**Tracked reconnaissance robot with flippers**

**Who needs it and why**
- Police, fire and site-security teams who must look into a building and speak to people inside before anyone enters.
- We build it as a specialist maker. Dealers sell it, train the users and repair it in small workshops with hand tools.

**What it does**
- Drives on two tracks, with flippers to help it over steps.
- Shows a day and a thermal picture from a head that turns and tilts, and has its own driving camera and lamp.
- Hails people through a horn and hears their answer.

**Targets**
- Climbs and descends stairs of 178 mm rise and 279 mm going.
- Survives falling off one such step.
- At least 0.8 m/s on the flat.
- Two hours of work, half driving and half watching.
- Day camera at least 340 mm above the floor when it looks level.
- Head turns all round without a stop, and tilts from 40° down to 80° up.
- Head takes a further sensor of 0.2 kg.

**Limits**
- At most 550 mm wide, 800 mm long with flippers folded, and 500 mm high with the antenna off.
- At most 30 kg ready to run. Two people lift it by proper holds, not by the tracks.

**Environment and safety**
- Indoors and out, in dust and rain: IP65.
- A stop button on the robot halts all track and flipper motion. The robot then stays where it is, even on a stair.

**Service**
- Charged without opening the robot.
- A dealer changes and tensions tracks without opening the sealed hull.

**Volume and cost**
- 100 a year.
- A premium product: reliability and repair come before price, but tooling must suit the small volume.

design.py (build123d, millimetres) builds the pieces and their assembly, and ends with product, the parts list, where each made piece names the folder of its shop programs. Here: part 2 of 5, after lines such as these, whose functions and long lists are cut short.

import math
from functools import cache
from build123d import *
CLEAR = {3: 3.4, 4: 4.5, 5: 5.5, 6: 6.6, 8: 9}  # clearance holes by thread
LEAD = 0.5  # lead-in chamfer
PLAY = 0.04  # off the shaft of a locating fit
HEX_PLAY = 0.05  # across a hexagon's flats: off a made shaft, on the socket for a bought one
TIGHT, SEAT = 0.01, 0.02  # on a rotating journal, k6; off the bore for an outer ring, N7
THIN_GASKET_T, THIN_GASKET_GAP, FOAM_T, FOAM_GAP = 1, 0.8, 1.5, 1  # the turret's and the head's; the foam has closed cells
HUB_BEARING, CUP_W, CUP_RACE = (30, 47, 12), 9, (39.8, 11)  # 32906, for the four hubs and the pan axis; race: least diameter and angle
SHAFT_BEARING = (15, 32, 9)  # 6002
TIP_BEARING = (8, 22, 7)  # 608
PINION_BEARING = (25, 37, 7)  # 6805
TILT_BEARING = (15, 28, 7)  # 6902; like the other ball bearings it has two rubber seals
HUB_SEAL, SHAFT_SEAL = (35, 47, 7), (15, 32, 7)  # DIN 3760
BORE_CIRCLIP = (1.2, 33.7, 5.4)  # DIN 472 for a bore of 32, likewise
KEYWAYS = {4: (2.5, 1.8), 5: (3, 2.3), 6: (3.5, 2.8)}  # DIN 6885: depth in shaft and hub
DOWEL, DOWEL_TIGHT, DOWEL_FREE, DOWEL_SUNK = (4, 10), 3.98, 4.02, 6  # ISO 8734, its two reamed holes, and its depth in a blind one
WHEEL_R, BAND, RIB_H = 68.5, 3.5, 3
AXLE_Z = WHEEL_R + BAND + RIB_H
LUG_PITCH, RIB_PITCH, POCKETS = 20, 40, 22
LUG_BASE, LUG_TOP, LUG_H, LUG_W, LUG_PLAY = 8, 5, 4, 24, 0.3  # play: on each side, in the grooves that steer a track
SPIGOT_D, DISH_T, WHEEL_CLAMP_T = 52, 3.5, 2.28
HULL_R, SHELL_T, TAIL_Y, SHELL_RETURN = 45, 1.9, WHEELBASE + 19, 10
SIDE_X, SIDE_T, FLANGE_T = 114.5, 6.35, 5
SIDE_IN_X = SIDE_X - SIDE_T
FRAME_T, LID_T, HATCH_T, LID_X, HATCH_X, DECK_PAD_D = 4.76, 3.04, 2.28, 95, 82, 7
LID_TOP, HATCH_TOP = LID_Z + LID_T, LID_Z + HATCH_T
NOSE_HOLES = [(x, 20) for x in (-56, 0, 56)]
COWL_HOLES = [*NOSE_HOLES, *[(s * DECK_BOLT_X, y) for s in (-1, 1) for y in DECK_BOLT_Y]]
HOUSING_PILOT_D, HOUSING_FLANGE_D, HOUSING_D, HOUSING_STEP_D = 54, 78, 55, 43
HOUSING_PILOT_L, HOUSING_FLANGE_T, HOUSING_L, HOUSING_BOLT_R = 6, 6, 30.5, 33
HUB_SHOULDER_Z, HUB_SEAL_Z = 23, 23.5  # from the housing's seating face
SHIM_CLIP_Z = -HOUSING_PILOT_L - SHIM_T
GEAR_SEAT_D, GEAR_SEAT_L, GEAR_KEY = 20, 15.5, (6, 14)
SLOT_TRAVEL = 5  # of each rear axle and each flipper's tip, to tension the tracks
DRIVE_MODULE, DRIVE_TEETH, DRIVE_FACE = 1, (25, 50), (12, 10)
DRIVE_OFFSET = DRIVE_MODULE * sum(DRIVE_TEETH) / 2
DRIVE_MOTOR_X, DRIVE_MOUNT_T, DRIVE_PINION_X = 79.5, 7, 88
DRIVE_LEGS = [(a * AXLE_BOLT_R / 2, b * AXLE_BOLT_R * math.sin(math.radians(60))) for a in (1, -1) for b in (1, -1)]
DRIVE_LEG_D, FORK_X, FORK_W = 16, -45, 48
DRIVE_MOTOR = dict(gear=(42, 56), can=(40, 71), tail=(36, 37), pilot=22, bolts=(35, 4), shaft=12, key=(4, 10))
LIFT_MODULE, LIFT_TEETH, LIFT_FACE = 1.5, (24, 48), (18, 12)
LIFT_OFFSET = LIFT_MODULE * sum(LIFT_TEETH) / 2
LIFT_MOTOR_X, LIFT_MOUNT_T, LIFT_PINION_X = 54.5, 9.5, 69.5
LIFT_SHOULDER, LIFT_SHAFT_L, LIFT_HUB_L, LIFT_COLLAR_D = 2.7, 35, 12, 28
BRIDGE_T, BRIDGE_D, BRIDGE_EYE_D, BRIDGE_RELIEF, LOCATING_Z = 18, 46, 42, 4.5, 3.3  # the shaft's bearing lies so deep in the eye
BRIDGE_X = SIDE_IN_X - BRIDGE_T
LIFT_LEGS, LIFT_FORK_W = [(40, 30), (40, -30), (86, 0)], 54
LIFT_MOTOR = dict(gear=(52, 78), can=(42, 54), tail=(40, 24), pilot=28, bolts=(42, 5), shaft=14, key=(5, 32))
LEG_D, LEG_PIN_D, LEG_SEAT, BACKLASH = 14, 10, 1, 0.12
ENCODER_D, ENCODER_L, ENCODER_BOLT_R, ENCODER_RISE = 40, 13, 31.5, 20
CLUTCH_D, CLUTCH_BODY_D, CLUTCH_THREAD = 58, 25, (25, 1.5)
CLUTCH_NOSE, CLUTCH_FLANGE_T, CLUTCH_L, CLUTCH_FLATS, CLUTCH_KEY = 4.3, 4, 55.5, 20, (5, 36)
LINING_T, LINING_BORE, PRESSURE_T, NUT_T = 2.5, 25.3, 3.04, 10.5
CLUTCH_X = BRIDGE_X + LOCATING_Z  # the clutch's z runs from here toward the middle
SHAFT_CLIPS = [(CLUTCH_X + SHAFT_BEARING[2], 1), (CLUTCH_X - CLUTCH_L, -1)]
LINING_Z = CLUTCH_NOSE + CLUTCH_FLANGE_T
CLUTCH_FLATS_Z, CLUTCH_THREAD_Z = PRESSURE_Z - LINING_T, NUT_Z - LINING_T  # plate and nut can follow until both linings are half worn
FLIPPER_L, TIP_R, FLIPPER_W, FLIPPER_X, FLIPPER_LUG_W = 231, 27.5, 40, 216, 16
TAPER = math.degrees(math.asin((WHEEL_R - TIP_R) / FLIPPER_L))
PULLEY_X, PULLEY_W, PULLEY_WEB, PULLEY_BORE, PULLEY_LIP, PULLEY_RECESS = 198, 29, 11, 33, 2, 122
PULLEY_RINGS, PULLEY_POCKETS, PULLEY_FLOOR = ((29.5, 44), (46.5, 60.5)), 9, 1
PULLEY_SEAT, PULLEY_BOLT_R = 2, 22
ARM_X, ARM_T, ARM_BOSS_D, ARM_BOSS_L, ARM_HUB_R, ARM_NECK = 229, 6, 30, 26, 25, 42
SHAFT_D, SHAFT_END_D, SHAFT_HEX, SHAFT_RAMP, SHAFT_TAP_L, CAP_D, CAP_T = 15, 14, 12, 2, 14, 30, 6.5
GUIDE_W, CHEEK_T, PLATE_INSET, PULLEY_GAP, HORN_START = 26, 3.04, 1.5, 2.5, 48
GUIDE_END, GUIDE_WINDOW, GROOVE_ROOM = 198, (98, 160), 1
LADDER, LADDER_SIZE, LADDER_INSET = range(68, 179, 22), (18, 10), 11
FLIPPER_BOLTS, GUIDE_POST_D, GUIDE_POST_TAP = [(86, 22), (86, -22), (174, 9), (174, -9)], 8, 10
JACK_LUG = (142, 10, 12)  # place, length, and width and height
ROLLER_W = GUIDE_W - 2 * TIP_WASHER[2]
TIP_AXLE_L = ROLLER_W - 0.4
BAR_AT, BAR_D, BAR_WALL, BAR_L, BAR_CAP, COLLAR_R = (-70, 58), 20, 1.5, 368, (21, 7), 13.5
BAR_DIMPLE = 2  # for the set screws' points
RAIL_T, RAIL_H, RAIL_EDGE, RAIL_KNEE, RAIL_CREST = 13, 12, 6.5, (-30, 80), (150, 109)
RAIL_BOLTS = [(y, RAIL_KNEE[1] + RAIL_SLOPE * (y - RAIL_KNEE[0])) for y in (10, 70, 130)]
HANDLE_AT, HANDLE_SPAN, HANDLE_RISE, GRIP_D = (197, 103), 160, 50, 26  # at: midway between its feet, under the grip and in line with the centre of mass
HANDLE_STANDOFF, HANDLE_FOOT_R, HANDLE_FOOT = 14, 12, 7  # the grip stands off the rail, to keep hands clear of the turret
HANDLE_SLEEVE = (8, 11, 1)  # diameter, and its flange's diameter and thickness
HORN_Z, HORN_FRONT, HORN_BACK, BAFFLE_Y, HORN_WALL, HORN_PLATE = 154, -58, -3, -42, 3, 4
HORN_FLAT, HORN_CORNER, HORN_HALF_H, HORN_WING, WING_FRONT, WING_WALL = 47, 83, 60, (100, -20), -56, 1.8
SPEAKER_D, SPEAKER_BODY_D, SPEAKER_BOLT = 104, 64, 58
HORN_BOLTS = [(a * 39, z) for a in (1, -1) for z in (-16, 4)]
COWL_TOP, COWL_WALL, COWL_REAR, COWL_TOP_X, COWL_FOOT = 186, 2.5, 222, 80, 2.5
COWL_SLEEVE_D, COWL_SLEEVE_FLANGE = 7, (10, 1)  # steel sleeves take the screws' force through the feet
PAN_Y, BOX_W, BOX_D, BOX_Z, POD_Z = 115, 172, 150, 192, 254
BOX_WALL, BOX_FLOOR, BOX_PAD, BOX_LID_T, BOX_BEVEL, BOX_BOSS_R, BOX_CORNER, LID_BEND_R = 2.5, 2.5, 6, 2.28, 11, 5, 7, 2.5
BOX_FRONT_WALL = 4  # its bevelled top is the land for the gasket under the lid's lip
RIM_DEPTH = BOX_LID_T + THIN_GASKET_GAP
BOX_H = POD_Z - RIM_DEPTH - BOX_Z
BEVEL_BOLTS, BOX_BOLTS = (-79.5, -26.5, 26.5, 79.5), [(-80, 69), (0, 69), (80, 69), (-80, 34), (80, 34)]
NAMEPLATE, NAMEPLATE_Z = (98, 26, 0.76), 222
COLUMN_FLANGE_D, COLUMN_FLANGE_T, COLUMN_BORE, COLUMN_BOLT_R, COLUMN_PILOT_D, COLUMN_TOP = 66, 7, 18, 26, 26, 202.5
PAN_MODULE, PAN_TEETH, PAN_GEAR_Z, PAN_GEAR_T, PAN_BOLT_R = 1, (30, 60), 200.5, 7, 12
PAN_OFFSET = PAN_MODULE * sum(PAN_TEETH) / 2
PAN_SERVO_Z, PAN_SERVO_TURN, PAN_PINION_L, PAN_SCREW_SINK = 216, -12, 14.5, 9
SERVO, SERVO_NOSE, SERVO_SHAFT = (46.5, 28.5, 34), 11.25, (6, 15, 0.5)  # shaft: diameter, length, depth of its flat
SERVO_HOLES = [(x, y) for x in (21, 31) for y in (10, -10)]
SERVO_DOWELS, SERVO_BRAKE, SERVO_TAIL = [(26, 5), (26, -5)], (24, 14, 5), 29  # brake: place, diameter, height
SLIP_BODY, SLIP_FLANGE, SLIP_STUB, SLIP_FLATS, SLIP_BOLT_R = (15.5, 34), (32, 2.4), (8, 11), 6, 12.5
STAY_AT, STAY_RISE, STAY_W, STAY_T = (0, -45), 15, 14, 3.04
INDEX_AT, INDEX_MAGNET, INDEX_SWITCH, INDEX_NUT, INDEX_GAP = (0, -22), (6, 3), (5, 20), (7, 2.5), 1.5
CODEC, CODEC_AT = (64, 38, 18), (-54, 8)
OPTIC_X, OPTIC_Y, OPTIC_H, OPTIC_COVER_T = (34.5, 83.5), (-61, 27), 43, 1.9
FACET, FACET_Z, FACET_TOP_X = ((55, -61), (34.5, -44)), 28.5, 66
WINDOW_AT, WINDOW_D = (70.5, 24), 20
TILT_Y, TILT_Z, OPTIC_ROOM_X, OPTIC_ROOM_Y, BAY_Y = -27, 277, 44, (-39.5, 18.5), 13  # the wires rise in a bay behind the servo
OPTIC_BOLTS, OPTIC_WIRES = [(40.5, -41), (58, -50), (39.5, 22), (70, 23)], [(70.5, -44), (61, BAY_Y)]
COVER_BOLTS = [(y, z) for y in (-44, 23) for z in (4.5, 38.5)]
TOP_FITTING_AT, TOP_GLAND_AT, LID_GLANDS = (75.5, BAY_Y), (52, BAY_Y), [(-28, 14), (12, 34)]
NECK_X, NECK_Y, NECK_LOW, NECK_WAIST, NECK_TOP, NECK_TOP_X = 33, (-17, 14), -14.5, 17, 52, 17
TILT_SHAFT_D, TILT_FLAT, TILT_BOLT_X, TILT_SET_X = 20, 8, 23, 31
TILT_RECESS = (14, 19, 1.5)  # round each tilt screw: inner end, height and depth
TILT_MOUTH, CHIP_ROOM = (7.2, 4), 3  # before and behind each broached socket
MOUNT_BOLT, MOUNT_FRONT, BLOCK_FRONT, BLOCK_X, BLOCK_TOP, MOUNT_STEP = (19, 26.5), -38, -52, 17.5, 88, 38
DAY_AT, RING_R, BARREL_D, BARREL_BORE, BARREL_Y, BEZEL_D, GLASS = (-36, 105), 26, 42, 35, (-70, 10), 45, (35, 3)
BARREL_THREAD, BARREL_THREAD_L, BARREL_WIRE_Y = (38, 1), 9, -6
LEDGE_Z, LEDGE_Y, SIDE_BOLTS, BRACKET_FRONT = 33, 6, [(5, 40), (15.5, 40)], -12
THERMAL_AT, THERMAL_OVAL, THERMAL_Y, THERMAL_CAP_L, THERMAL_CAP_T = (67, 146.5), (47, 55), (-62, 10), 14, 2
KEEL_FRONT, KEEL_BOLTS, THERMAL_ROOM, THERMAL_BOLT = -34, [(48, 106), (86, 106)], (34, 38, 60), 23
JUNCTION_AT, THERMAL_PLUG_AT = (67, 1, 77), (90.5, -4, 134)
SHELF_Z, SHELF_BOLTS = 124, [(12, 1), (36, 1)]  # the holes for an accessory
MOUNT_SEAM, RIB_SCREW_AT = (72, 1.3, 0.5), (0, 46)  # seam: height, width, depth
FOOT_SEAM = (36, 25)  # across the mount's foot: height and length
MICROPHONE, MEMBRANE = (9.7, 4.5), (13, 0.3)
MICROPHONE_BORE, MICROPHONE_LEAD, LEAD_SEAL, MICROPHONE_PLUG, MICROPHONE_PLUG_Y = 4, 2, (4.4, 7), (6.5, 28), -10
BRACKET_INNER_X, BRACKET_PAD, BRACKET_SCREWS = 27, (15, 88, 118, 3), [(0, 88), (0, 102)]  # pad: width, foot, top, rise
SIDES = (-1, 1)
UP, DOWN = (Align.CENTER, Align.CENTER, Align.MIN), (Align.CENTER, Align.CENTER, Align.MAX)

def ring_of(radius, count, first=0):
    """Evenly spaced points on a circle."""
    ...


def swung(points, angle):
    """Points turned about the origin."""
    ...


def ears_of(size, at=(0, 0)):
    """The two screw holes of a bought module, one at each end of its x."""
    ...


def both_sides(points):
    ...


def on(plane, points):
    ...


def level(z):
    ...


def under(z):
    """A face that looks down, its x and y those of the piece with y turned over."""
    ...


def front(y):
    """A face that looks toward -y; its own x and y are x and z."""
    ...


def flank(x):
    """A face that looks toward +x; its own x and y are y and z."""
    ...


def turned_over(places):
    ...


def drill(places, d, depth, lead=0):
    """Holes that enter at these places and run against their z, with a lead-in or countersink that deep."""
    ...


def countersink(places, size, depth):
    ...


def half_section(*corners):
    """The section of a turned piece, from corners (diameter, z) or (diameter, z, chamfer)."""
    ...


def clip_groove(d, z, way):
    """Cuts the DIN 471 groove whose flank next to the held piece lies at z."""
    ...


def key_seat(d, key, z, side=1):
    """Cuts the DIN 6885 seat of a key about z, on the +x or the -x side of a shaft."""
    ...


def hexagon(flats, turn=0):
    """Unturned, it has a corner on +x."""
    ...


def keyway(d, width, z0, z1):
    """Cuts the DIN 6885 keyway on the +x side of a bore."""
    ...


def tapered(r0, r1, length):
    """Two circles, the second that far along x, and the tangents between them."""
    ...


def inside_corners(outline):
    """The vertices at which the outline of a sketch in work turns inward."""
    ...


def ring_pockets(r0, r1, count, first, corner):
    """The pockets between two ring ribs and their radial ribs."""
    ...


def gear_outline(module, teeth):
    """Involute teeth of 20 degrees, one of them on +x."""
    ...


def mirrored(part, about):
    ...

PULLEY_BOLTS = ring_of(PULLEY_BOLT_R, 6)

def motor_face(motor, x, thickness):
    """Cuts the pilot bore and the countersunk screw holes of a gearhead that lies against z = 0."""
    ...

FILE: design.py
@cache
def make_drive_mount():
    """Carries one gear motor by its face; the tail of the other lies in its fork, free to slide with its own axle."""
    reach, tail = SIDE_IN_X - DRIVE_MOTOR_X, DRIVE_MOTOR["tail"][0] + 0.3
    (leg_x, leg_y), *_ = DRIVE_LEGS
    with BuildPart() as mount:
        with BuildSketch() as outline:
            SlotCenterToCenter(2 * DRIVE_OFFSET, DRIVE_MOTOR["gear"][0])
            with Locations((FORK_X, 0)):
                Rectangle(DRIVE_OFFSET, FORK_W, align=(Align.MAX, Align.CENTER), mode=Mode.SUBTRACT)
                Rectangle(-FORK_X - leg_x, FORK_W, align=(Align.MIN, Align.CENTER))
            with GridLocations(2 * leg_x, 0, 2, 1):
                SlotCenterToCenter(2 * leg_y, DRIVE_LEG_D + 2, rotation=90)
            fillet(inside_corners(outline), 5)
            with Locations((SLOT_TRAVEL - DRIVE_OFFSET - tail / 2, 0)):
                SlotCenterToCenter(tail, tail, mode=Mode.SUBTRACT)
            fillet(outline.vertices().group_by(Axis.X)[0], 2)
        extrude(amount=DRIVE_MOUNT_T)
        with Locations(*DRIVE_LEGS):
            Cylinder(DRIVE_LEG_D / 2, reach, align=UP)
        drill([Pos(0, 0, reach)], HOUSING_PILOT_D, reach - DRIVE_MOUNT_T)
        drill(on(level(reach), DRIVE_LEGS), 4, 10)
        motor_face(DRIVE_MOTOR, DRIVE_OFFSET, DRIVE_MOUNT_T)
        drill(on(level(DRIVE_MOUNT_T), [(0, 0)]), GEAR_SEAT_D + 2, DRIVE_MOUNT_T)
    return mount.part


def make_flipper_mount():
    """Carries the flipper motor, and the encoder on a fork round the clutch's springs; its legs reach through the bridge into seats in the side plate."""
    rim, reach = LEG_D / 2 + 1, SIDE_IN_X + LEG_SEAT - LIFT_MOTOR_X
    (x0, y0), _, (x1, _) = LIFT_LEGS
    with BuildPart() as mount:
        with BuildSketch() as outline:
            Polygon((-5, -y0 - rim), (x0 + 11, -y0 - rim), (x1 + rim, -12), (x1 + rim, 12), (x0 + 11, y0 + rim), (-5, y0 + rim), align=None)
            fillet(outline.vertices().filter_by(lambda v: v.X > 0), 12)
            with Locations((-LIFT_FORK_W / 2, 0)):
                SlotCenterToCenter(LIFT_FORK_W, LIFT_FORK_W, mode=Mode.SUBTRACT)
            fillet(outline.vertices().group_by(Axis.X)[0], 3)
        extrude(amount=LIFT_MOUNT_T)
        with Locations(*LIFT_LEGS):
            Cylinder(LEG_D / 2, BRIDGE_X - LIFT_MOTOR_X, align=UP)
            Cylinder((LEG_PIN_D - PLAY) / 2, reach, align=UP)
        chamfer(mount.edges().group_by(Axis.Z)[-1], 0.2)
        drill(on(level(reach), LIFT_LEGS), CLEAR[5], reach)
        motor_face(LIFT_MOTOR, LIFT_OFFSET, LIFT_MOUNT_T)
        drill(on(level(LIFT_MOUNT_T), ring_of(ENCODER_BOLT_R, 2, 90)), 3, LIFT_MOUNT_T)
    return mount.part


def make_pinion_bridge(cut=True):
    """Clamped between the mount's legs and the side plate; z = 0 faces the gears.

    It holds the pinion's outer bearing, and between a lip and a circlip the bearing that locates the flipper shaft both ways.
    """
    thick, groove, _ = BORE_CIRCLIP
    (x0, y0), _, (x1, _) = LIFT_LEGS
    with BuildPart() as bridge:
        with BuildSketch() as outline:
            SlotCenterPoint((LIFT_OFFSET / 2, 0), (0, 0), BRIDGE_EYE_D)
            with Locations((LIFT_OFFSET, 0)):
                Circle(BRIDGE_D / 2)
            with Locations((x0, 0)):
                SlotCenterToCenter(2 * y0, LEG_D + 2, rotation=90)
            SlotCenterPoint((LIFT_OFFSET, 0), (x1, 0), LEG_D + 2)
            fillet(inside_corners(outline), 7)
        extrude(amount=BRIDGE_T)
        drill([Pos(0, 0, BRIDGE_T)], HOUSING_PILOT_D + 2, BRIDGE_RELIEF)  # clears the front hub's end
        drill(turned_over(on(level(0), LIFT_LEGS)), LEG_PIN_D, BRIDGE_T, LEAD)
        drill(turned_over(on(level(0), [(LIFT_OFFSET, 0)])), PINION_BEARING[1] - SEAT, PINION_BEARING[2], LEAD)
        drill(on(level(BRIDGE_T), [(LIFT_OFFSET, 0)]), PINION_BEARING[1] - 3, BRIDGE_T)
        drill([Location(under(0))], SHAFT_BEARING[1] - SEAT, LOCATING_Z + SHAFT_BEARING[2], 0.3)
        drill([Location(under(0))], SHAFT_BEARING[1] - 4, BRIDGE_T)
        if cut:
            drill([Pos(0, 0, LOCATING_Z)], groove, thick + 0.1)
    return bridge.part


def gear_blank(tip, face, bore, hub=None):
    """The turned body of a gear, teeth from z = 0; hub: diameter and overall length."""
    outside = [(tip, face), (hub[0], face), (hub[0], hub[1], LEAD)] if hub else [(tip, face)]
    return half_section((bore, 0, LEAD), (tip, 0), *outside, (bore, hub[1] if hub else face, LEAD))


def spur_gear(module, teeth, face, bore, key=None, hub=None, cut=True):
    with BuildPart() as gear:
        revolve(gear_blank(module * (teeth + 2), face, bore, hub), Axis.Z)
        if cut:
            extrude(gear_outline(module, teeth), 40, both=True, mode=Mode.INTERSECT)
        if cut and key:
            keyway(bore, key, 0, hub[1] if hub else face)
    return gear.part


@cache
def make_drive_pinion(cut=True):
    return spur_gear(DRIVE_MODULE, DRIVE_TEETH[0], DRIVE_FACE[0], DRIVE_MOTOR["shaft"], DRIVE_MOTOR["key"][0], cut=cut)


@cache
def make_drive_gear(cut=True):
    return spur_gear(DRIVE_MODULE, DRIVE_TEETH[1], DRIVE_FACE[1], GEAR_SEAT_D, GEAR_KEY[0], (30, GEAR_SEAT_L), cut)


LIFT_JOURNAL = (BRIDGE_X - LIFT_PINION_X, BRIDGE_X - LIFT_PINION_X + PINION_BEARING[2])


def make_flipper_pinion(cut=True):
    """Teeth from z = 0, between a hub for the long key and a journal for the bridge's bearing."""
    bore, face, tip = LIFT_MOTOR["shaft"], LIFT_FACE[0], LIFT_MODULE * (LIFT_TEETH[0] + 2)
    hub, (shoulder, end) = PINION_BEARING[0], LIFT_JOURNAL
    with BuildPart() as pinion:
        revolve(half_section(
            (bore, -LIFT_HUB_L, LEAD), (hub, -LIFT_HUB_L, LEAD), (hub, 0), (tip, 0), (tip, face), (LIFT_COLLAR_D, face), (LIFT_COLLAR_D, shoulder),
            (hub + TIGHT, shoulder), (hub + TIGHT, end, LEAD), (bore, end, LEAD)), Axis.Z)
        if cut:
            extrude(gear_outline(LIFT_MODULE, LIFT_TEETH[0]), 40, both=True, mode=Mode.INTERSECT)
            keyway(bore, LIFT_MOTOR["key"][0], -LIFT_HUB_L, end)
    return pinion.part


def make_flipper_gear(cut=True):
    """Free on the clutch hub: the linings drive it. It and its pinion run on a dry film, so no oil reaches them."""
    return spur_gear(LIFT_MODULE, LIFT_TEETH[1], LIFT_FACE[1], CLUTCH_BODY_D + 0.1, cut=cut)


def make_clutch_hub():
    """Slips when the robot falls on its flippers: 2 faces x 2920 N x 0.3 x 21.9 mm = 38 N m, and 36 N m with 0.3 worn off each lining; 51 N m at a friction of 0.4.

    Its nut looks toward the middle: a hook spanner holds it through the deck's front opening, and the flippers are run round to set it.
    """
    with BuildPart() as hub:
        revolve(half_section(
            (SHAFT_D, 0, LEAD), (22, 0), (22, CLUTCH_NOSE), (CLUTCH_D, CLUTCH_NOSE, LEAD), (CLUTCH_D, LINING_Z), (CLUTCH_BODY_D, LINING_Z),
            (CLUTCH_BODY_D, CLUTCH_L, 1), (SHAFT_D, CLUTCH_L, LEAD)), Axis.Z)
        Box(SHAFT_D + 2 * KEYWAYS[CLUTCH_KEY[0]][1], CLUTCH_KEY[0], CLUTCH_L, align=UP, mode=Mode.SUBTRACT)  # two keyways, DIN 6885
        with Locations(*[(0, side * (CLUTCH_FLATS / 2 + 3), CLUTCH_FLATS_Z) for side in SIDES]):
            Box(CLUTCH_D, 6, CLUTCH_L, align=UP, mode=Mode.SUBTRACT)
    return hub.part


def make_pressure_plate():
    with BuildPart() as plate:
        Cylinder(CLUTCH_D / 2, PRESSURE_T, align=UP)
        with BuildSketch():
            Circle(CLUTCH_BODY_D / 2 + 0.15)
            Rectangle(CLUTCH_D, CLUTCH_FLATS + 0.25, mode=Mode.INTERSECT)
        extrude(amount=PRESSURE_T, mode=Mode.SUBTRACT)
    return plate.part


SHAFT_STEP_X = ARM_X - ARM_BOSS_L
SHAFT_END_X = ARM_X + ARM_T - 0.5


def make_flipper_shaft(cut=True):
    """z = 0 is the robot's middle, +z its left. Each end has a hexagon for its arm, and a ramp that leads seal and bearing on."""
    body = SHAFT_D - 0.01
    with BuildPart() as shaft:
        revolve(half_section(
            (0, -SHAFT_END_X), (SHAFT_END_D, -SHAFT_END_X, 1.5), (SHAFT_END_D, -SHAFT_STEP_X), (body, SHAFT_RAMP - SHAFT_STEP_X),
            (body, SHAFT_STEP_X - SHAFT_RAMP), (SHAFT_END_D, SHAFT_STEP_X), (SHAFT_END_D, SHAFT_END_X, 1.5), (0, SHAFT_END_X)), Axis.Z)
        if not cut:
            return shaft.part
        with BuildSketch(level(SHAFT_STEP_X), under(-SHAFT_STEP_X)):
            Circle(SHAFT_D)
            add(hexagon(SHAFT_HEX - HEX_PLAY), mode=Mode.SUBTRACT)
        extrude(amount=SHAFT_END_X - SHAFT_STEP_X, mode=Mode.SUBTRACT)
        for clip in SHAFT_CLIPS:
            clip_groove(SHAFT_D, *clip)
        for side in SIDES:
            key_seat(SHAFT_D, CLUTCH_KEY, CLUTCH_X - CLUTCH_L / 2, side)
        drill([Pos(0, 0, SHAFT_END_X), Location(under(-SHAFT_END_X))], 5, SHAFT_TAP_L, 1)
    return shaft.part


# ================================================================ flippers
@cache
def make_flipper_pulley(cut=True):
    """z = 0 is its inner face; the ribbed face looks outward, and the pockets' floor ties the rim to the hub. Its web is seated and screwed on the front hub's collar."""
    with BuildPart() as pulley:
        Cylinder(WHEEL_R, PULLEY_W, align=UP)
        drill([Location(under(0))], PULLEY_RECESS, PULLEY_W - PULLEY_WEB)
        drill([Location(under(PULLEY_W - PULLEY_WEB))], SPIGOT_D, PULLEY_SEAT, 0.3)
        drill([Pos(0, 0, PULLEY_W)], PULLEY_BORE, PULLEY_W)
        if not cut:
            return pulley.part
        with BuildSketch(), PolarLocations(WHEEL_R + 5 - LUG_H - GROOVE_ROOM, POCKETS, 180 / POCKETS):
            RectangleRounded(10, LUG_BASE + 2, 3.5)
        extrude(amount=PULLEY_W - PULLEY_LIP, mode=Mode.SUBTRACT)
        for k, (r0, r1) in enumerate(PULLEY_RINGS):
            pockets = level(PULLEY_W) * ring_pockets(r0, r1, PULLEY_POCKETS, k * 180 / PULLEY_POCKETS, 2.6)
            extrude(pockets, PULLEY_WEB - PULLEY_FLOOR, dir=(0, 0, -1), mode=Mode.SUBTRACT)
        countersink(on(level(PULLEY_W), PULLEY_BOLTS), 4, PULLEY_WEB)
    return pulley.part


def flipper_outline(inset, end=None):
    """The room inside the flipper track, from the pulley outward."""
    with BuildSketch() as outline:
        add(tapered(WHEEL_R - inset, TIP_R - inset, FLIPPER_L))
        Circle(WHEEL_R + PULLEY_GAP, mode=Mode.SUBTRACT)
        with Locations((HORN_START, 0)):
            Rectangle((end or 2 * FLIPPER_L) - HORN_START, 4 * WHEEL_R, align=(Align.MIN, Align.CENTER), mode=Mode.INTERSECT)
        fillet(outline.vertices().filter_by(lambda v: v.X < GUIDE_END + 1), 2)
    return outline.sketch


def ladder():
    with BuildSketch() as windows:
        with Locations(*[Rot(0, 0, -side * TAPER) * Pos(u, side * (WHEEL_R - LADDER_INSET)) for u in LADDER for side in SIDES]):
            RectangleRounded(*LADDER_SIZE, 3.3)
    return windows.sketch


def middle_window(x0, x1, inset):
    def half(x):
        return (WHEEL_R - inset - x * math.sin(math.radians(TAPER))) / math.cos(math.radians(TAPER))

    with BuildSketch() as window:
        Polygon((x0, -half(x0)), (x1, -half(x1)), (x1, half(x1)), (x0, half(x0)), align=None)
        fillet(window.vertices(), 5)
    return window.sketch


@cache
def make_flipper_arm():
    """Sits on the shaft's hexagon; guide, cheek and roller slide on it to tension the track. z = 0 is its inner face."""
    x, length, width = JACK_LUG
    with BuildPart() as arm:
        with BuildSketch() as outline:
            add(flipper_outline(PLATE_INSET))
            Circle(ARM_HUB_R)
            Rectangle(WHEEL_R + 10, ARM_NECK, align=(Align.MIN, Align.CENTER))
            fillet(inside_corners(outline), 7)
            add(ladder(), mode=Mode.SUBTRACT)
            with Locations(*FLIPPER_BOLTS):
                SlotCenterToCenter(SLOT_TRAVEL, CLEAR[4], mode=Mode.SUBTRACT)
            with Locations((FLIPPER_L, 0)):
                SlotCenterToCenter(SLOT_TRAVEL, CLEAR[5], mode=Mode.SUBTRACT)
        extrude(amount=ARM_T)
        extrude(level(ARM_T) * middle_window(*GUIDE_WINDOW, 21), -ARM_T / 2, mode=Mode.SUBTRACT)
        Cylinder(ARM_BOSS_D / 2, ARM_BOSS_L, align=DOWN)
        with Locations((x, 0)):
            Box(length, width, width, align=DOWN)
        extrude(hexagon(SHAFT_HEX), ARM_BOSS_L, both=True, mode=Mode.SUBTRACT)
        drill([Plane.YZ.offset(x + length / 2).location * Pos(0, -width / 2)], 5, length)
    return arm.part


@cache
def make_flipper_guide():
    """Backs both runs of the flipper track, whose lugs run in its grooves; z = 0 is its middle."""
    with BuildPart() as guide:
        with BuildSketch():
            add(flipper_outline(0.3, GUIDE_END))
            add(middle_window(*GUIDE_WINDOW, 18), mode=Mode.SUBTRACT)
        extrude(amount=GUIDE_W / 2, both=True)
        with Locations(*[Rot(0, 0, -side * TAPER) * Pos(FLIPPER_L / 2, side * (WHEEL_R + 5 - LUG_H - GROOVE_ROOM)) for side in SIDES]):
            Box(FLIPPER_L, 10, FLIPPER_LUG_W + 2 * LUG_PLAY, mode=Mode.SUBTRACT)
        drill(on(level(GUIDE_W / 2), FLIPPER_BOLTS), GUIDE_POST_D + 0.1, GUIDE_W)
    return guide.part


@cache
def make_guide_post():
    """Takes the screws' clamping force off the plastic guide."""
    with BuildPart() as post:
        Cylinder(GUIDE_POST_D / 2, GUIDE_W)
        drill([Pos(0, 0, GUIDE_W / 2), Location(under(-GUIDE_W / 2))], 4, GUIDE_POST_TAP)
    return post.part


@cache
def make_flipper_cheek():
    with BuildPart() as cheek:
        with BuildSketch():
            add(flipper_outline(PLATE_INSET))
            add(ladder(), mode=Mode.SUBTRACT)
            add(middle_window(*GUIDE_WINDOW, 21), mode=Mode.SUBTRACT)
        extrude(amount=CHEEK_T)
        drill(on(level(CHEEK_T), FLIPPER_BOLTS), CLEAR[4], CHEEK_T)
        drill(on(level(CHEEK_T), [(FLIPPER_L, 0)]), CLEAR[5], CHEEK_T)
    return cheek.part


TIP_SEAT_Z = ROLLER_W / 2 - TIP_BEARING[2]


@cache
def make_tip_roller():
    end, groove, root, seat = ROLLER_W / 2, FLIPPER_LUG_W / 2 + GROOVE_ROOM, 2 * (TIP_R - LUG_H - GROOVE_ROOM), TIP_BEARING[1] - 0.1
    with BuildPart() as roller:
        revolve(half_section(
            (seat, -end, LEAD), (2 * TIP_R, -end, LEAD), (2 * TIP_R, -groove), (root, -groove), (root, groove), (2 * TIP_R, groove),
            (2 * TIP_R, end, LEAD), (seat, end, LEAD), (seat, TIP_SEAT_Z), (18, TIP_SEAT_Z), (18, -TIP_SEAT_Z), (seat, -TIP_SEAT_Z)), Axis.Z)
    return roller.part


@cache
def make_tip_axle():
    """It ends short of the washers, so each screw clamps an inner ring against its shoulder."""
    end, journal = TIP_AXLE_L / 2, TIP_BEARING[0] - 0.01
    with BuildPart() as axle:
        revolve(half_section(
            (5, -end), (journal, -end, 0.3), (journal, -TIP_SEAT_Z), (11, -TIP_SEAT_Z), (11, TIP_SEAT_Z), (journal, TIP_SEAT_Z), (journal, end, 0.3), (5, end)), Axis.Z)
    return axle.part


@cache
def make_arm_cap():
    with BuildPart() as cap:
        revolve(half_section((0, 0), (CAP_D, 0), (CAP_D, CAP_T, 3), (0, CAP_T)), Axis.Z)
        countersink([Pos(0, 0, CAP_T)], 5, CAP_T)
    return cap.part


# ================================================================ rails, crossbar, handles
HANDLE_FEET = [(side * HANDLE_SPAN / 2, 0) for side in SIDES]
RAIL_FEET = [(HANDLE_AT[0] + x, HANDLE_AT[1]) for x, _ in HANDLE_FEET]
BAR_SET_TURN = 215


def make_right_rail():
    """Runs from the crossbar over the track's inner edge to the handle; z = 0 lies on the side plate."""
    with BuildPart() as rail:
        with BuildSketch() as outline:
            for a, b in ((BAR_AT, RAIL_KNEE), (RAIL_KNEE, RAIL_CREST), (RAIL_CREST, RAIL_FEET[1])):
                SlotCenterPoint(tuple((Vector(a) + Vector(b)) / 2), b, RAIL_H)
            for at, r in ((BAR_AT, COLLAR_R), (RAIL_KNEE, 8), *[(foot, HANDLE_FOOT_R) for foot in RAIL_FEET]):
                with Locations(at):
                    Circle(r)
            fillet(inside_corners(outline), 5)
        extrude(amount=RAIL_T)
        drill(on(level(RAIL_T), [BAR_AT]), BAR_D + 0.1, RAIL_T, LEAD)
        drill(on(level(RAIL_T), [RAIL_KNEE]), CLEAR[5], RAIL_T)
        drill(on(level(RAIL_T), RAIL_BOLTS + RAIL_FEET), 5, RAIL_T)
        drill([BAR_SET], 3, COLLAR_R)
    return rail.part


BAR_SET = Pos(*BAR_AT, RAIL_T / 2) * Rot(0, 0, BAR_SET_TURN) * Pos(COLLAR_R, 0, 0) * Rot(0, 90, 0)


def make_left_rail():
    return mirrored(make_right_rail(), Plane.XZ)


def make_crossbar():
    """Two set screws' points centre it between the flipper tracks."""
    with BuildPart() as bar:
        with BuildSketch():
            Circle(BAR_D / 2)
            Circle(BAR_D / 2 - BAR_WALL, mode=Mode.SUBTRACT)
        extrude(amount=BAR_L / 2, both=True)
        drill(on(flank(BAR_D / 2), [(0, side * (SIDE_X + RAIL_T / 2)) for side in SIDES]), BAR_DIMPLE, BAR_D / 2)
    return bar.part


def make_lifting_handle():
    """A level grip on two feet, the same on both sides; z = 0 lies on the rail, its own y looks up."""
    x, r, outside = HANDLE_SPAN / 2, GRIP_D / 2, HANDLE_STANDOFF + GRIP_D
    with BuildPart() as handle:
        with BuildSketch(level(HANDLE_STANDOFF)) as outline:
            Polygon((-x - r, -r), (-x + r, -r), (-x + r, HANDLE_RISE - r), (x - r, HANDLE_RISE - r), (x - r, -r), (x + r, -r),
                    (x + r, HANDLE_RISE + r), (-x - r, HANDLE_RISE + r), align=None)
            fillet(outline.vertices(), r - 1)
        extrude(amount=GRIP_D)
        for end in (0, -1):
            fillet(handle.edges().group_by(Axis.Z)[end], 8)
        with Locations(*HANDLE_FEET):
            Cylinder(HANDLE_FOOT_R, HANDLE_STANDOFF + r, align=UP)
        drill(on(level(outside), HANDLE_FEET), HANDLE_SLEEVE[1] + 1, outside - HANDLE_FOOT)
        drill(on(level(HANDLE_FOOT), HANDLE_FEET), HANDLE_SLEEVE[0] + 0.2, HANDLE_FOOT)
    return handle.part


# ================================================================ horn and cowl
def horn_outline(inset, corner):
    """The horn's six-sided section, that far inside its skin."""
    slant = math.atan2(HORN_CORNER - HORN_FLAT, HORN_HALF_H)
    wide, high = HORN_CORNER - inset / math.cos(slant), HORN_HALF_H - inset
    flat = wide - high * math.tan(slant)
    with BuildSketch() as outline:
        Polygon((wide, 0), (flat, high), (-flat, high), (-wide, 0), (-flat, -high), (flat, -high), align=None)
        fillet(outline.vertices(), corner)
    return outline.sketch


SPEAKER_BOLTS = ring_of(SPEAKER_BOLT, 2)
HORN_WIRE = (58, -18, 24)  # where the speaker's lead leaves the frame


def make_horn_frame():
    """Saddles the hull's nose; its middle is x = z = 0."""
    wing_x, wing_z = HORN_WING
    with BuildPart() as horn:
        extrude(front(HORN_BACK) * horn_outline(0, 9), HORN_BACK - HORN_FRONT, dir=(0, -1, 0))
        with BuildSketch(front(HORN_BACK)) as wings:
            Polygon((HORN_CORNER - 6, 4), (6 - HORN_CORNER, 4), (-wing_x + 3, wing_z), (-wing_x + 3, wing_z - 7), (wing_x - 3, wing_z - 7), (wing_x - 3, wing_z), align=None)
            fillet(wings.vertices(), 2)
        extrude(amount=HORN_BACK - WING_FRONT)
        with BuildSketch(front(HORN_BACK)):  # the wings are hollow from behind
            offset(wings.sketch_local, -WING_WALL)
            add(horn_outline(0, 9), mode=Mode.SUBTRACT)
        extrude(amount=HORN_BACK - WING_FRONT - WING_WALL, mode=Mode.SUBTRACT)
        loft([(front(HORN_FRONT) * horn_outline(HORN_WALL, 6)).face(), (front(BAFFLE_Y) * horn_outline(2 * HORN_WALL + 1, 6)).face()], ruled=True, mode=Mode.SUBTRACT)
        with BuildSketch(front(HORN_BACK - HORN_PLATE)):
            add(horn_outline(HORN_WALL, 6))
            with Locations((0, -HORN_HALF_H)):
                Rectangle(2 * HORN_CORNER, 2 * (HORN_HALF_H - SPEAKER_BODY_D / 2 + 1), mode=Mode.SUBTRACT)
            with Locations(*SPEAKER_BOLTS, *HORN_BOLTS):
                Circle(4.5, mode=Mode.SUBTRACT)
        extrude(amount=HORN_BACK - BAFFLE_Y - 2 * HORN_PLATE, mode=Mode.SUBTRACT)
        with Locations(Pos(0, 0, AXLE_Z - HORN_Z) * Rot(0, 90, 0)):
            Cylinder(HULL_R + 0.6, 2 * wing_x, mode=Mode.SUBTRACT)
        drill(on(front(BAFFLE_Y), [(0, 0)]), SPEAKER_BODY_D + 1, HORN_BACK - BAFFLE_Y)
        drill(on(front(BAFFLE_Y), SPEAKER_BOLTS), 2.7, 12)
        drill(turned_over(on(front(HORN_BACK), HORN_BOLTS)), 2.7, 12)
        drill([Pos(*HORN_WIRE) * Rot(0, 60, 0) * Pos(0, 0, 15)], 7, 18)
    return horn.part

def cowl_body(inset):
    """The faceted body of the cowl, that far inside its skin; z = 0 lies on the deck lid."""
    top, nose = COWL_TOP - LID_TOP, HORN_BACK
    facets = [((0, nose, 0), (0, -1, 0)), ((0, 0, top), (0, 0, 1)), ((0, COWL_REAR, 0), (0, top, 24))]
    for side in SIDES:
        facets.append(((side * LID_X, 0, 6), (side * (top - 6), 0, LID_X - COWL_TOP_X)))
        facets.append(((side * LID_X, 0, 0), (side, 0, 0)))
        facets.append(((side * LID_X, nose, 12), Vector(side * (HORN_FLAT + 8 - LID_X), 0, top - 12).cross(Vector(side * (COWL_TOP_X - HORN_FLAT - 8), 48, 0)) * -side))
    with BuildPart() as body:
        with Locations((0, PAN_Y, -1 if inset else 0)):
            Box(3 * LID_X, 4 * PAN_Y, 2 * top, align=UP)
        for point, normal in facets:
            normal = Vector(normal).normalized()
            split(bisect_by=Plane(Vector(point) - normal * inset, z_dir=normal), keep=Keep.BOTTOM)
    return body.part


COWL_WIRE = (74, 18, 172)  # where the speaker's lead enters the cowl


def make_deck_cowl():
    top, skin, room = COWL_TOP - LID_TOP, cowl_body(0), cowl_body(COWL_WALL)
    with BuildPart() as cowl:
        add(skin)
        with BuildPart(mode=Mode.SUBTRACT):
            add(room)
            with Locations(*COWL_HOLES):
                Cylinder(8, top, align=UP, mode=Mode.SUBTRACT)
        drill(on(level(top), COWL_HOLES), 11, top - COWL_FOOT)
        drill(on(level(top), COWL_HOLES), COWL_SLEEVE_D + 0.2, top)
        drill(on(level(top), [(0, PAN_Y)]), HOUSING_FLANGE_D + 2, COWL_WALL)
        drill(on(front(HORN_BACK), [(x, z + HORN_Z - LID_TOP) for x, z in HORN_BOLTS]), 4, COWL_WALL)
        drill(on(level(top), [COWL_WIRE[:2]]), 7, top / 2)
        drill(on(front(NOSE_HOLES[0][1]), [(x, COWL_FOOT + 1.5) for x, _ in NOSE_HOLES]), 4, 10)  # drains
        drill(on(front(COWL_REAR - 10), both_sides([(50, 0)])), 8, 10)
    return cowl.part


# ================================================================ turret
def make_pan_column():
    """Hollow for the cables; z = 0 lies on the deck lid."""
    shoulder, top, journal = BOX_Z - HUB_SHOULDER_Z - LID_TOP, COLUMN_TOP - LID_TOP, HUB_BEARING[0] - 0.01
    with BuildPart() as column:
        revolve(half_section(
            (COLUMN_BORE, -2, 1), (COLUMN_PILOT_D - 0.3, -2, LEAD), (COLUMN_PILOT_D - 0.3, 0), (COLUMN_FLANGE_D, 0), (COLUMN_FLANGE_D, COLUMN_FLANGE_T, LEAD),
            (HUB_SEAL[0], COLUMN_FLANGE_T), (HUB_SEAL[0], shoulder, 0.8), (journal, shoulder), (journal, top, LEAD), (COLUMN_BORE, top)), Axis.Z)
        clip_groove(HUB_BEARING[0], BOX_Z - SHIM_CLIP_Z - LID_TOP, 1)
        drill(on(level(COLUMN_FLANGE_T), ring_of(COLUMN_BOLT_R, 4, 45)), 5, COLUMN_FLANGE_T)
        drill(on(level(top), ring_of(PAN_BOLT_R, 3)), 3, 9)
    return column.part


SLIP_BOLTS = ring_of(SLIP_BOLT_R, 3, 60)


def make_pan_gear(cut=True):
    """Stands still on the column; the turret's pinion walks round it."""
    with BuildPart() as gear:
        add(spur_gear(PAN_MODULE, PAN_TEETH[1], PAN_GEAR_T, COLUMN_BORE - 2, cut=cut))
        drill([Location(under(0))], HUB_BEARING[0] + 0.02, COLUMN_TOP - PAN_GEAR_Z, LEAD)
        countersink(on(level(PAN_GEAR_T), ring_of(PAN_BOLT_R, 3)), 3, PAN_GEAR_T)
        drill(on(level(PAN_GEAR_T), SLIP_BOLTS), 3, PAN_GEAR_T)
        drill(on(level(PAN_GEAR_T), [INDEX_AT]), INDEX_MAGNET[0] + 0.1, INDEX_MAGNET[1])
    return gear.part


def make_rotor_stay():
    """Turns the slip ring's rotor with the turret, and carries the switch that finds straight ahead"""
    with BuildPart() as stay:
        with BuildSketch():
            SlotCenterPoint((0, STAY_AT[1] / 2), STAY_AT, STAY_W)
            with Locations((0, -SLIP_STUB[0] / 2 - 1)):
                Rectangle(SLIP_FLATS + 0.4, STAY_W, align=(Align.CENTER, Align.MIN), mode=Mode.SUBTRACT)
        extrude(amount=STAY_T)
        drill(on(level(STAY_T), [STAY_AT]), CLEAR[3], STAY_T)
        drill(on(level(STAY_T), [INDEX_AT]), INDEX_SWITCH[0], STAY_T)
    return stay.part


PINION_SET = Pos(8, 0, PAN_PINION_L - 3.6) * Rot(0, 90, 0)


def make_pan_pinion(cut=True):
    with BuildPart() as pinion:
        add(spur_gear(PAN_MODULE, PAN_TEETH[0], PAN_GEAR_T, SERVO_SHAFT[0], hub=(16, PAN_PINION_L), cut=cut))
        if cut:
            drill([PINION_SET], 4, 8)
    return pinion.part


def bevel_plane(depth=0):
    """The sloping strip along the turret's front edge, that far under the lid's skin; z = 0 is the box's underside."""
    middle = Vector(0, BOX_BEVEL / 2 - BOX_D / 2, POD_Z - BOX_Z - BOX_BEVEL / 2)
    return Plane(middle, (1, 0, 0), (0, -1, 1)).offset(-depth)


CODEC_HOLES = [(CODEC_AT[0] + y, CODEC_AT[1] + x) for x, y in ears_of(CODEC)]
PAN_SERVO_HOLES = swung([(PAN_OFFSET + x, y) for x, y in SERVO_HOLES], PAN_SERVO_TURN)
PAN_SERVO_DOWELS = swung([(PAN_OFFSET + x, y) for x, y in SERVO_DOWELS], PAN_SERVO_TURN)


def box_room(pedestal):
    """Inside the walls and their screw bosses, with or without the pan servo's pedestal."""
    with BuildSketch() as room:
        with Locations((0, (BOX_FRONT_WALL - BOX_WALL) / 2)):
            Rectangle(BOX_W - 2 * BOX_WALL, BOX_D - BOX_FRONT_WALL - BOX_WALL)
        with Locations(*[(x, -BOX_D / 2) for x in BEVEL_BOLTS]):
            SlotOverall(34, 2 * BOX_BOSS_R, rotation=90, mode=Mode.SUBTRACT)
        with Locations((0, BOX_D / 2)):
            SlotOverall(30, 2 * BOX_BOSS_R, rotation=90, mode=Mode.SUBTRACT)
        with Locations(*BOX_BOLTS):
            Circle(BOX_BOSS_R, mode=Mode.SUBTRACT)
        if pedestal:
            with Locations(Rot(0, 0, PAN_SERVO_TURN) * Pos(PAN_OFFSET + 17, 0)):
                Rectangle(BOX_W, SERVO[1] + 2, align=(Align.MIN, Align.CENTER), mode=Mode.SUBTRACT)
        offset(amount=-BOX_CORNER, kind=Kind.ARC)
        offset(amount=BOX_CORNER, kind=Kind.ARC)
    return room.sketch


def make_turret_box():
    with BuildPart() as box:
        with BuildSketch():
            RectangleRounded(BOX_W, BOX_D, 2)
        extrude(amount=BOX_H)
        extrude(level(PAN_SERVO_Z - BOX_Z) * box_room(False), BOX_H, dir=(0, 0, 1), mode=Mode.SUBTRACT)
        extrude(level(BOX_FLOOR) * box_room(True), BOX_H, dir=(0, 0, 1), mode=Mode.SUBTRACT)
        with BuildSketch() as pads:
            Circle(HOUSING_BOLT_R + 5)
            SlotCenterPoint((0, STAY_AT[1] / 2), STAY_AT, 2 * BOX_BOSS_R)
            fillet(inside_corners(pads), BOX_CORNER)
            with Locations(*CODEC_HOLES):
                Circle(5)
        extrude(amount=BOX_PAD)
        split(bisect_by=bevel_plane(RIM_DEPTH), keep=Keep.BOTTOM)
        drill([Location(under(0))], HOUSING_PILOT_D, BOX_PAD, LEAD)
        drill(on(level(BOX_PAD), ring_of(HOUSING_BOLT_R, 4, 45)), 4, BOX_PAD)
        drill(on(level(BOX_PAD), [*CODEC_HOLES, STAY_AT]), 3, BOX_PAD)
        drill(on(level(PAN_SERVO_Z - BOX_Z), PAN_SERVO_HOLES), CLEAR[3], PAN_SERVO_Z - BOX_Z)
        drill(turned_over(on(level(0), PAN_SERVO_HOLES)), 7, PAN_SCREW_SINK)
        drill(on(level(PAN_SERVO_Z - BOX_Z), PAN_SERVO_DOWELS), DOWEL_TIGHT, DOWEL_SUNK)
        drill(on(level(PAN_SERVO_Z - BOX_Z), PAN_SERVO_DOWELS), DOWEL[0] - 0.2, DOWEL_SUNK + 1)
        drill(on(level(BOX_H), BOX_BOLTS), 3, 9)
        drill(on(bevel_plane(RIM_DEPTH), [(x, 0) for x in BEVEL_BOLTS]), 3, 8)
    return box.part


def lid_section(depth, thickness, bend_r):
    """A sheet that follows the turret's top and its bevel, that far under the lid's skin."""
    def skin(inset):
        top, drop = POD_Z - BOX_Z - inset, inset / math.sqrt(2)
        return [(BOX_D / 2, top), (BOX_BEVEL - BOX_D / 2 + inset * math.tan(math.radians(22.5)), top), (drop - BOX_D / 2, POD_Z - BOX_Z - BOX_BEVEL - drop)]

    outer, inner = skin(depth), skin(depth + thickness)
    with BuildSketch(Plane.YZ) as section:
        Polygon(*outer, *inner[::-1], align=None)
        fillet(section.vertices().sort_by_distance((*outer[1], 0))[0], bend_r + thickness)
        fillet(section.vertices().sort_by_distance((*inner[1], 0))[0], bend_r)
    return section.sketch


def make_turret_lid():
    """In the box's frame; its front edge is bent down over the box's bevel."""
    top = POD_Z - BOX_Z
    with BuildPart() as lid:
        extrude(lid_section(0, BOX_LID_T, LID_BEND_R), BOX_W / 2, both=True)
        drill(on(level(top), BOX_BOLTS + both_sides(OPTIC_BOLTS)), CLEAR[3], BOX_LID_T)
        drill(on(level(top), LID_GLANDS + both_sides(OPTIC_WIRES)), 8.2, BOX_LID_T)
        drill(on(bevel_plane(), [(x, 0) for x in BEVEL_BOLTS]), CLEAR[3], BOX_LID_T)
    return lid.part


TURRET_GASKET_DEPTH, TURRET_GASKET_R = BOX_LID_T + (THIN_GASKET_GAP - THIN_GASKET_T) / 2, 1.5


def make_turret_gasket():
    top = POD_Z - BOX_Z
    with BuildPart() as gasket:
        extrude(lid_section(TURRET_GASKET_DEPTH, THIN_GASKET_T, TURRET_GASKET_R), BOX_W / 2, both=True)
        with BuildSketch(level(top)):
            with Locations((0, 6)):
                RectangleRounded(BOX_W - 10, BOX_D - 22, 3)
            with Locations(*BOX_BOLTS):
                Circle(BOX_BOSS_R + 0.5, mode=Mode.SUBTRACT)
        extrude(amount=-BOX_BEVEL, mode=Mode.SUBTRACT)
        drill(on(level(top), BOX_BOLTS) + on(bevel_plane(), [(x, 0) for x in BEVEL_BOLTS]), 3.2, 2 * RIM_DEPTH)
    return gasket.part


def make_nameplate():
    with BuildPart() as plate:
        with BuildSketch():
            RectangleRounded(*NAMEPLATE[:2], 1)
        extrude(amount=NAMEPLATE[2])
    return plate.part


TILT_AT = (TILT_Y, TILT_Z - POD_Z)


def facet_plane():
    """The sloping facet at the pod's upper inner corner."""
    crease, inner = Vector(*FACET[0], FACET_Z), Vector(*FACET[1], FACET_Z)
    return Plane(crease, z_dir=(Vector(FACET_TOP_X, OPTIC_Y[0], OPTIC_H) - crease).cross(inner - crease))


def optic_room():
    """For a tilt servo and the wires behind it, seen from the side.

    The servo hangs on the tilt shaft, which centres it; two lands take the torque from its tail and leave it free otherwise.
    """
    land = 6
    with BuildSketch() as room:
        with Locations((sum(OPTIC_ROOM_Y) / 2, TILT_AT[1])):
            RectangleRounded(OPTIC_ROOM_Y[1] - OPTIC_ROOM_Y[0], SERVO[1] + 2.5, 6.5)
        with Locations(*[(TILT_Y + SERVO_TAIL, TILT_AT[1] + up * ((SERVO[1] + PLAY) / 2 + land)) for up in SIDES]):
            Circle(land, mode=Mode.SUBTRACT)
        fillet(room.vertices().filter_by(lambda v: abs(v.X - TILT_Y - SERVO_TAIL) < land), 6.5)
    return room.sketch


def optic_pod(*top_holes):
    """The right-hand cheek of the tilt axis, open outward; z = 0 lies on the turret's lid. top_holes: place and thread of each fitting."""
    (x0, x1), (y0, y1) = OPTIC_X, OPTIC_Y
    with BuildPart() as pod:
        with BuildSketch():
            Polygon(FACET[0], (x1, y0), (x1, y1), (x0, y1), FACET[1], align=None)
        extrude(amount=OPTIC_H)
        split(bisect_by=facet_plane(), keep=Keep.BOTTOM)
        extrude(flank(OPTIC_ROOM_X) * optic_room(), x1, mode=Mode.SUBTRACT)
        drill(turned_over(on(flank(x0), [TILT_AT])), TILT_BEARING[1] - SEAT, TILT_BEARING[2], LEAD)
        drill(on(flank(OPTIC_ROOM_X), [TILT_AT]), TILT_BEARING[1] - 5, OPTIC_ROOM_X - x0)
        drill(on(flank(x1), COVER_BOLTS), 3, 7)
        drill(on(front(y0), [WINDOW_AT]), WINDOW_D, 20)
        drill(turned_over(on(level(0), OPTIC_BOLTS)), 3, 9)
        drill(turned_over(on(level(0), OPTIC_WIRES[:1])), 5, WINDOW_AT[1])
        drill(turned_over(on(level(0), OPTIC_WIRES[1:])), 7, 15)
        drill(turned_over(on(level(0), OPTIC_WIRES)), 10.4, 1.2)
        for at, d in top_holes:
            drill(on(level(OPTIC_H), [at]), d, 12)
    return pod.part


def make_lamp_pod():
    return optic_pod((TOP_FITTING_AT, 5), (TOP_GLAND_AT, 8))


def make_camera_pod():
    return mirrored(optic_pod((TOP_FITTING_AT, 8)), Plane.YZ)


LED_AT = (BAY_Y, 11)


def pod_cover(thickness, opening=None):
    y0, y1 = COVER_BOLTS[0][0] - 5, OPTIC_Y[1]
    with BuildPart() as cover:
        with BuildSketch(), Locations(((y0 + y1) / 2, OPTIC_H / 2)):
            RectangleRounded(y1 - y0, OPTIC_H - 0.6, 2)
        extrude(amount=thickness)
        drill(on(level(thickness), COVER_BOLTS), CLEAR[3], thickness)
        if opening:
            extrude(opening, thickness, mode=Mode.SUBTRACT)
    return cover.part


def make_lamp_pod_cover():
    with BuildSketch() as led, Locations(LED_AT):
        Circle(2.55)
    return pod_cover(OPTIC_COVER_T, led.sketch)


def make_camera_pod_cover():
    return pod_cover(OPTIC_COVER_T)


@cache
def make_pod_gasket():
    return pod_cover(FOAM_T, optic_room())


# ================================================================ head
TILT_BOLTS = [(side * TILT_BOLT_X, 0) for side in SIDES]
MOUNT_BOLTS = both_sides([MOUNT_BOLT])
MICROPHONE_AT = (0, MOUNT_BOLT[1])
# The lead leaves its angled plug upward, so it lies along the turret's lid when the head looks up
MICROPHONE_OUTLET = (MICROPHONE_AT[0], MICROPHONE_PLUG_Y + MICROPHONE_PLUG[1] - MICROPHONE_LEAD, MICROPHONE_AT[1] + MICROPHONE_PLUG[0] / 2)
TILT_SOCKET_Z = OPTIC_ROOM_X - SERVO_SHAFT[1] - 0.5
NECK_TRAPEZE = [(NECK_X, NECK_WAIST), (NECK_TOP_X, NECK_TOP), (-NECK_TOP_X, NECK_TOP), (-NECK_X, NECK_WAIST)]


def make_tilt_shaft():
    """Along z, with a hexagon socket for a servo's shaft at each end; its flat looks toward -y."""
    shoulder, end, journal = OPTIC_X[0], OPTIC_X[0] + TILT_BEARING[2], TILT_BEARING[0] - 0.01
    with BuildPart() as shaft:
        revolve(half_section(
            (0, -end), (journal, -end, LEAD), (journal, -shoulder), (TILT_SHAFT_D, -shoulder, 0.7), (TILT_SHAFT_D, shoulder, 0.7), (journal, shoulder),
            (journal, end, LEAD), (0, end)), Axis.Z)
        with Locations((0, -TILT_FLAT - 2, 0)):
            Box(TILT_SHAFT_D, 4, 2 * NECK_X + 0.4, mode=Mode.SUBTRACT)
        drill(on(front(-TILT_FLAT), [(0, x) for x, _ in TILT_BOLTS]), 8, TILT_SHAFT_D)
        drill([Pos(0, 0, end), Location(under(-end))], SERVO_SHAFT[0], end - TILT_SOCKET_Z + CHIP_ROOM)
        drill([Pos(0, 0, end), Location(under(-end))], *TILT_MOUTH, LEAD)
        with BuildSketch(level(end), under(-end)):
            add(hexagon(SERVO_SHAFT[0] + HEX_PLAY))
        extrude(amount=TILT_SOCKET_Z - end, mode=Mode.SUBTRACT)
        drill(turned_over(on(front(TILT_SHAFT_D / 2), [(0, side * TILT_SET_X) for side in SIDES])), 4, TILT_SHAFT_D / 2)
    return shaft.part


def make_head_bracket():
    y0, y1 = NECK_Y
    with BuildPart() as bracket:
        with BuildSketch(front(y1)) as outline:
            Polygon((-NECK_X, NECK_LOW), (NECK_X, NECK_LOW), *NECK_TRAPEZE, align=None)
            fillet(outline.vertices().group_by(Axis.Y)[0], 3)
        extrude(amount=y1 - y0)
        with Locations((0, -TILT_FLAT, 0)):
            Box(3 * NECK_X, y1 - y0, TILT_SHAFT_D + 0.2, align=(Align.CENTER, Align.MIN, Align.CENTER), mode=Mode.SUBTRACT)
        with Locations((0, LEDGE_Y, LEDGE_Z)):
            Box(3 * NECK_X, y1, NECK_TOP, align=(Align.CENTER, Align.MIN, Align.MIN), mode=Mode.SUBTRACT)
        with BuildSketch(front(y0)), Locations(*both_sides([(NECK_X, 0)])):
            RectangleRounded(2 * (NECK_X - TILT_RECESS[0]), TILT_RECESS[1], 6.5)
        extrude(amount=-TILT_RECESS[2], mode=Mode.SUBTRACT)
        drill(on(front(y0), TILT_BOLTS), CLEAR[8], -TILT_FLAT - y0)
        drill(on(front(y0), MOUNT_BOLTS), 6, 15)
        drill(on(front(y0), [MICROPHONE_AT]), MICROPHONE_PLUG[0] + 0.1, y1 - y0)
        drill(turned_over(on(front(LEDGE_Y), SIDE_BOLTS)), 4, 11)
    return bracket.part


RING_SET = Pos(DAY_AT[0], (BLOCK_FRONT + NECK_Y[0]) / 2, DAY_AT[1] + RING_R)


def make_camera_mount(cut=True):
    x, z = DAY_AT
    back, knee = NECK_Y[0], NECK_TOP - 1
    with BuildPart() as mount:
        with BuildSketch(front(back)) as outline:
            Polygon((-BLOCK_X, knee), (-NECK_X, NECK_WAIST), (NECK_X, NECK_WAIST), (BLOCK_X, knee), (BLOCK_X, BLOCK_TOP), (x + RING_R, BLOCK_TOP), (x + RING_R, z),
                    (x, z - RING_R), (-BLOCK_X, z - RING_R), align=None)
            fillet(outline.vertices().filter_by_position(Axis.Y, knee - 1, knee + 1), 8)
            with Locations(DAY_AT):
                Circle(RING_R)
            fillet(inside_corners(outline), 5)
            with Locations((0, 70)):
                RectangleRounded(18, 16, 5, mode=Mode.SUBTRACT)
        extrude(amount=back - BLOCK_FRONT)
        with Locations((0, MOUNT_FRONT, NECK_TOP + 2)):
            Box(3 * NECK_X, 20, 2 * NECK_TOP, align=(Align.CENTER, Align.MAX, Align.MAX), mode=Mode.SUBTRACT)
        with BuildSketch(front(MOUNT_FRONT)):
            with Locations(*both_sides([(23, (MOUNT_STEP + NECK_TOP + 2) / 2)])):
                RectangleRounded(40, NECK_TOP + 2 - MOUNT_STEP, 5, mode=Mode.ADD)
        extrude(amount=-3, mode=Mode.SUBTRACT)
        drill(on(front(BLOCK_FRONT), [DAY_AT]), BARREL_D, back - BLOCK_FRONT, LEAD)
        drill(on(front(MOUNT_FRONT), MOUNT_BOLTS), 15, 15)
        drill(on(front(MOUNT_FRONT), MOUNT_BOLTS), CLEAR[6], back - MOUNT_FRONT)
        drill(on(front(MOUNT_FRONT), [MICROPHONE_AT]), MICROPHONE[0] + 0.1, MICROPHONE[1])
        drill(on(front(MOUNT_FRONT), [MICROPHONE_AT]), MICROPHONE_BORE, back - MOUNT_FRONT)
        drill([RING_SET], 5, RING_R / 2)
        drill(on(front(MOUNT_FRONT), [RIB_SCREW_AT]), 3, 8)
        if not cut:
            return mount.part
        with Locations((0, BLOCK_FRONT, MOUNT_SEAM[0])):
            Box(2 * BLOCK_X + 2, 2 * MOUNT_SEAM[2], MOUNT_SEAM[1], mode=Mode.SUBTRACT)
        with BuildSketch(front(MOUNT_FRONT)), Locations((0, FOOT_SEAM[0])):
            SlotCenterToCenter(FOOT_SEAM[1], MOUNT_SEAM[1])
        extrude(amount=-MOUNT_SEAM[2], mode=Mode.SUBTRACT)
    return mount.part


BARREL_L = BARREL_Y[1] - BARREL_Y[0]
BARREL_WIRE = Pos(0, -BARREL_D / 2, BARREL_Y[1] - BARREL_WIRE_Y) * Rot(90, 0, 0)


def make_camera_barrel():
    """z = 0 is its rear end."""
    body, shoulder, thread = BARREL_D - PLAY, BARREL_Y[1] - BLOCK_FRONT, BARREL_THREAD[0]
    with BuildPart() as barrel:
        revolve(half_section(
            (thread, 0), (body, 0, LEAD), (body, shoulder), (BEZEL_D, shoulder), (BEZEL_D, BARREL_L, 1.5), (GLASS[0] + 0.4, BARREL_L, 1),
            (GLASS[0] + 0.4, BARREL_L - GLASS[1] - 1.5), (28, BARREL_L - GLASS[1] - 1.5), (28, BARREL_L - 7), (BARREL_BORE, BARREL_L - 7),
            (BARREL_BORE, BARREL_THREAD_L), (thread, BARREL_THREAD_L)), Axis.Z)
        drill([BARREL_WIRE], 8, 6)
    return barrel.part


def make_barrel_cap():
    """Screws into the barrel's rear; z = 0 is its shoulder."""
    thread = BARREL_THREAD[0]
    with BuildPart() as cap:
        revolve(half_section((0, -4), (BARREL_D, -4, 1), (BARREL_D, 0), (thread - 1.5, 0), (thread - 1.5, 1.6), (thread, 1.6), (thread, 6, 0.7), (0, 6)), Axis.Z)
    return cap.part


def make_side_bracket():
    y1, (plug_x, plug_y, plug_z), (pad_w, pad_foot, pad_top, pad_rise) = NECK_Y[1], JUNCTION_AT, BRACKET_PAD
    with BuildPart() as bracket:
        with BuildSketch(front(y1)) as outline:
            Polygon((-1, LEDGE_Z), (33.5, LEDGE_Z), (33.5, 58), (42, 67), (plug_x, 67), (plug_x, 99), (THERMAL_PLUG_AT[0], 99), (THERMAL_PLUG_AT[0], 114), (42, 114), (42, SHELF_Z), (6, SHELF_Z),
                    (6, SHELF_Z - 4), (BRACKET_INNER_X, SHELF_Z - 4), (BRACKET_INNER_X, 47), (-1, 47), align=None)
            fillet(inside_corners(outline), 3.3)
        extrude(amount=y1 - BRACKET_FRONT)
        with Locations((BRACKET_INNER_X, BRACKET_FRONT, pad_foot)):
            Box(pad_w, pad_rise, pad_top - pad_foot, align=(Align.MIN, Align.MAX, Align.MIN))
        with Locations((BRACKET_INNER_X, LEDGE_Y, LEDGE_Z)):
            Box(30, 30, 24, align=(Align.MAX, Align.MAX, Align.MIN), mode=Mode.SUBTRACT)
        with BuildSketch(front(y1)), Locations((46, 84)):
            RectangleRounded(28, 26, 5)
        extrude(amount=y1 - BRACKET_FRONT - 3, mode=Mode.SUBTRACT)
        countersink(turned_over(on(front(y1), SIDE_BOLTS)), 4, y1 - LEDGE_Y)
        drill(on(front(BRACKET_FRONT), KEEL_BOLTS), 4, 12)
        drill(on(flank(plug_x), [(plug_y, plug_z)]), 8, 10)
        drill(on(level(SHELF_Z), SHELF_BOLTS), 4, 9)
        drill(turned_over(on(flank(BRACKET_INNER_X), BRACKET_SCREWS)), 3, 8)
    return bracket.part


def oval(grow=0):
    with BuildSketch() as outline:
        SlotOverall(THERMAL_OVAL[1] + 2 * grow, THERMAL_OVAL[0] + 2 * grow, rotation=90)
    return outline.sketch


THERMAL_BOLTS = [(0, up * THERMAL_BOLT) for up in SIDES]
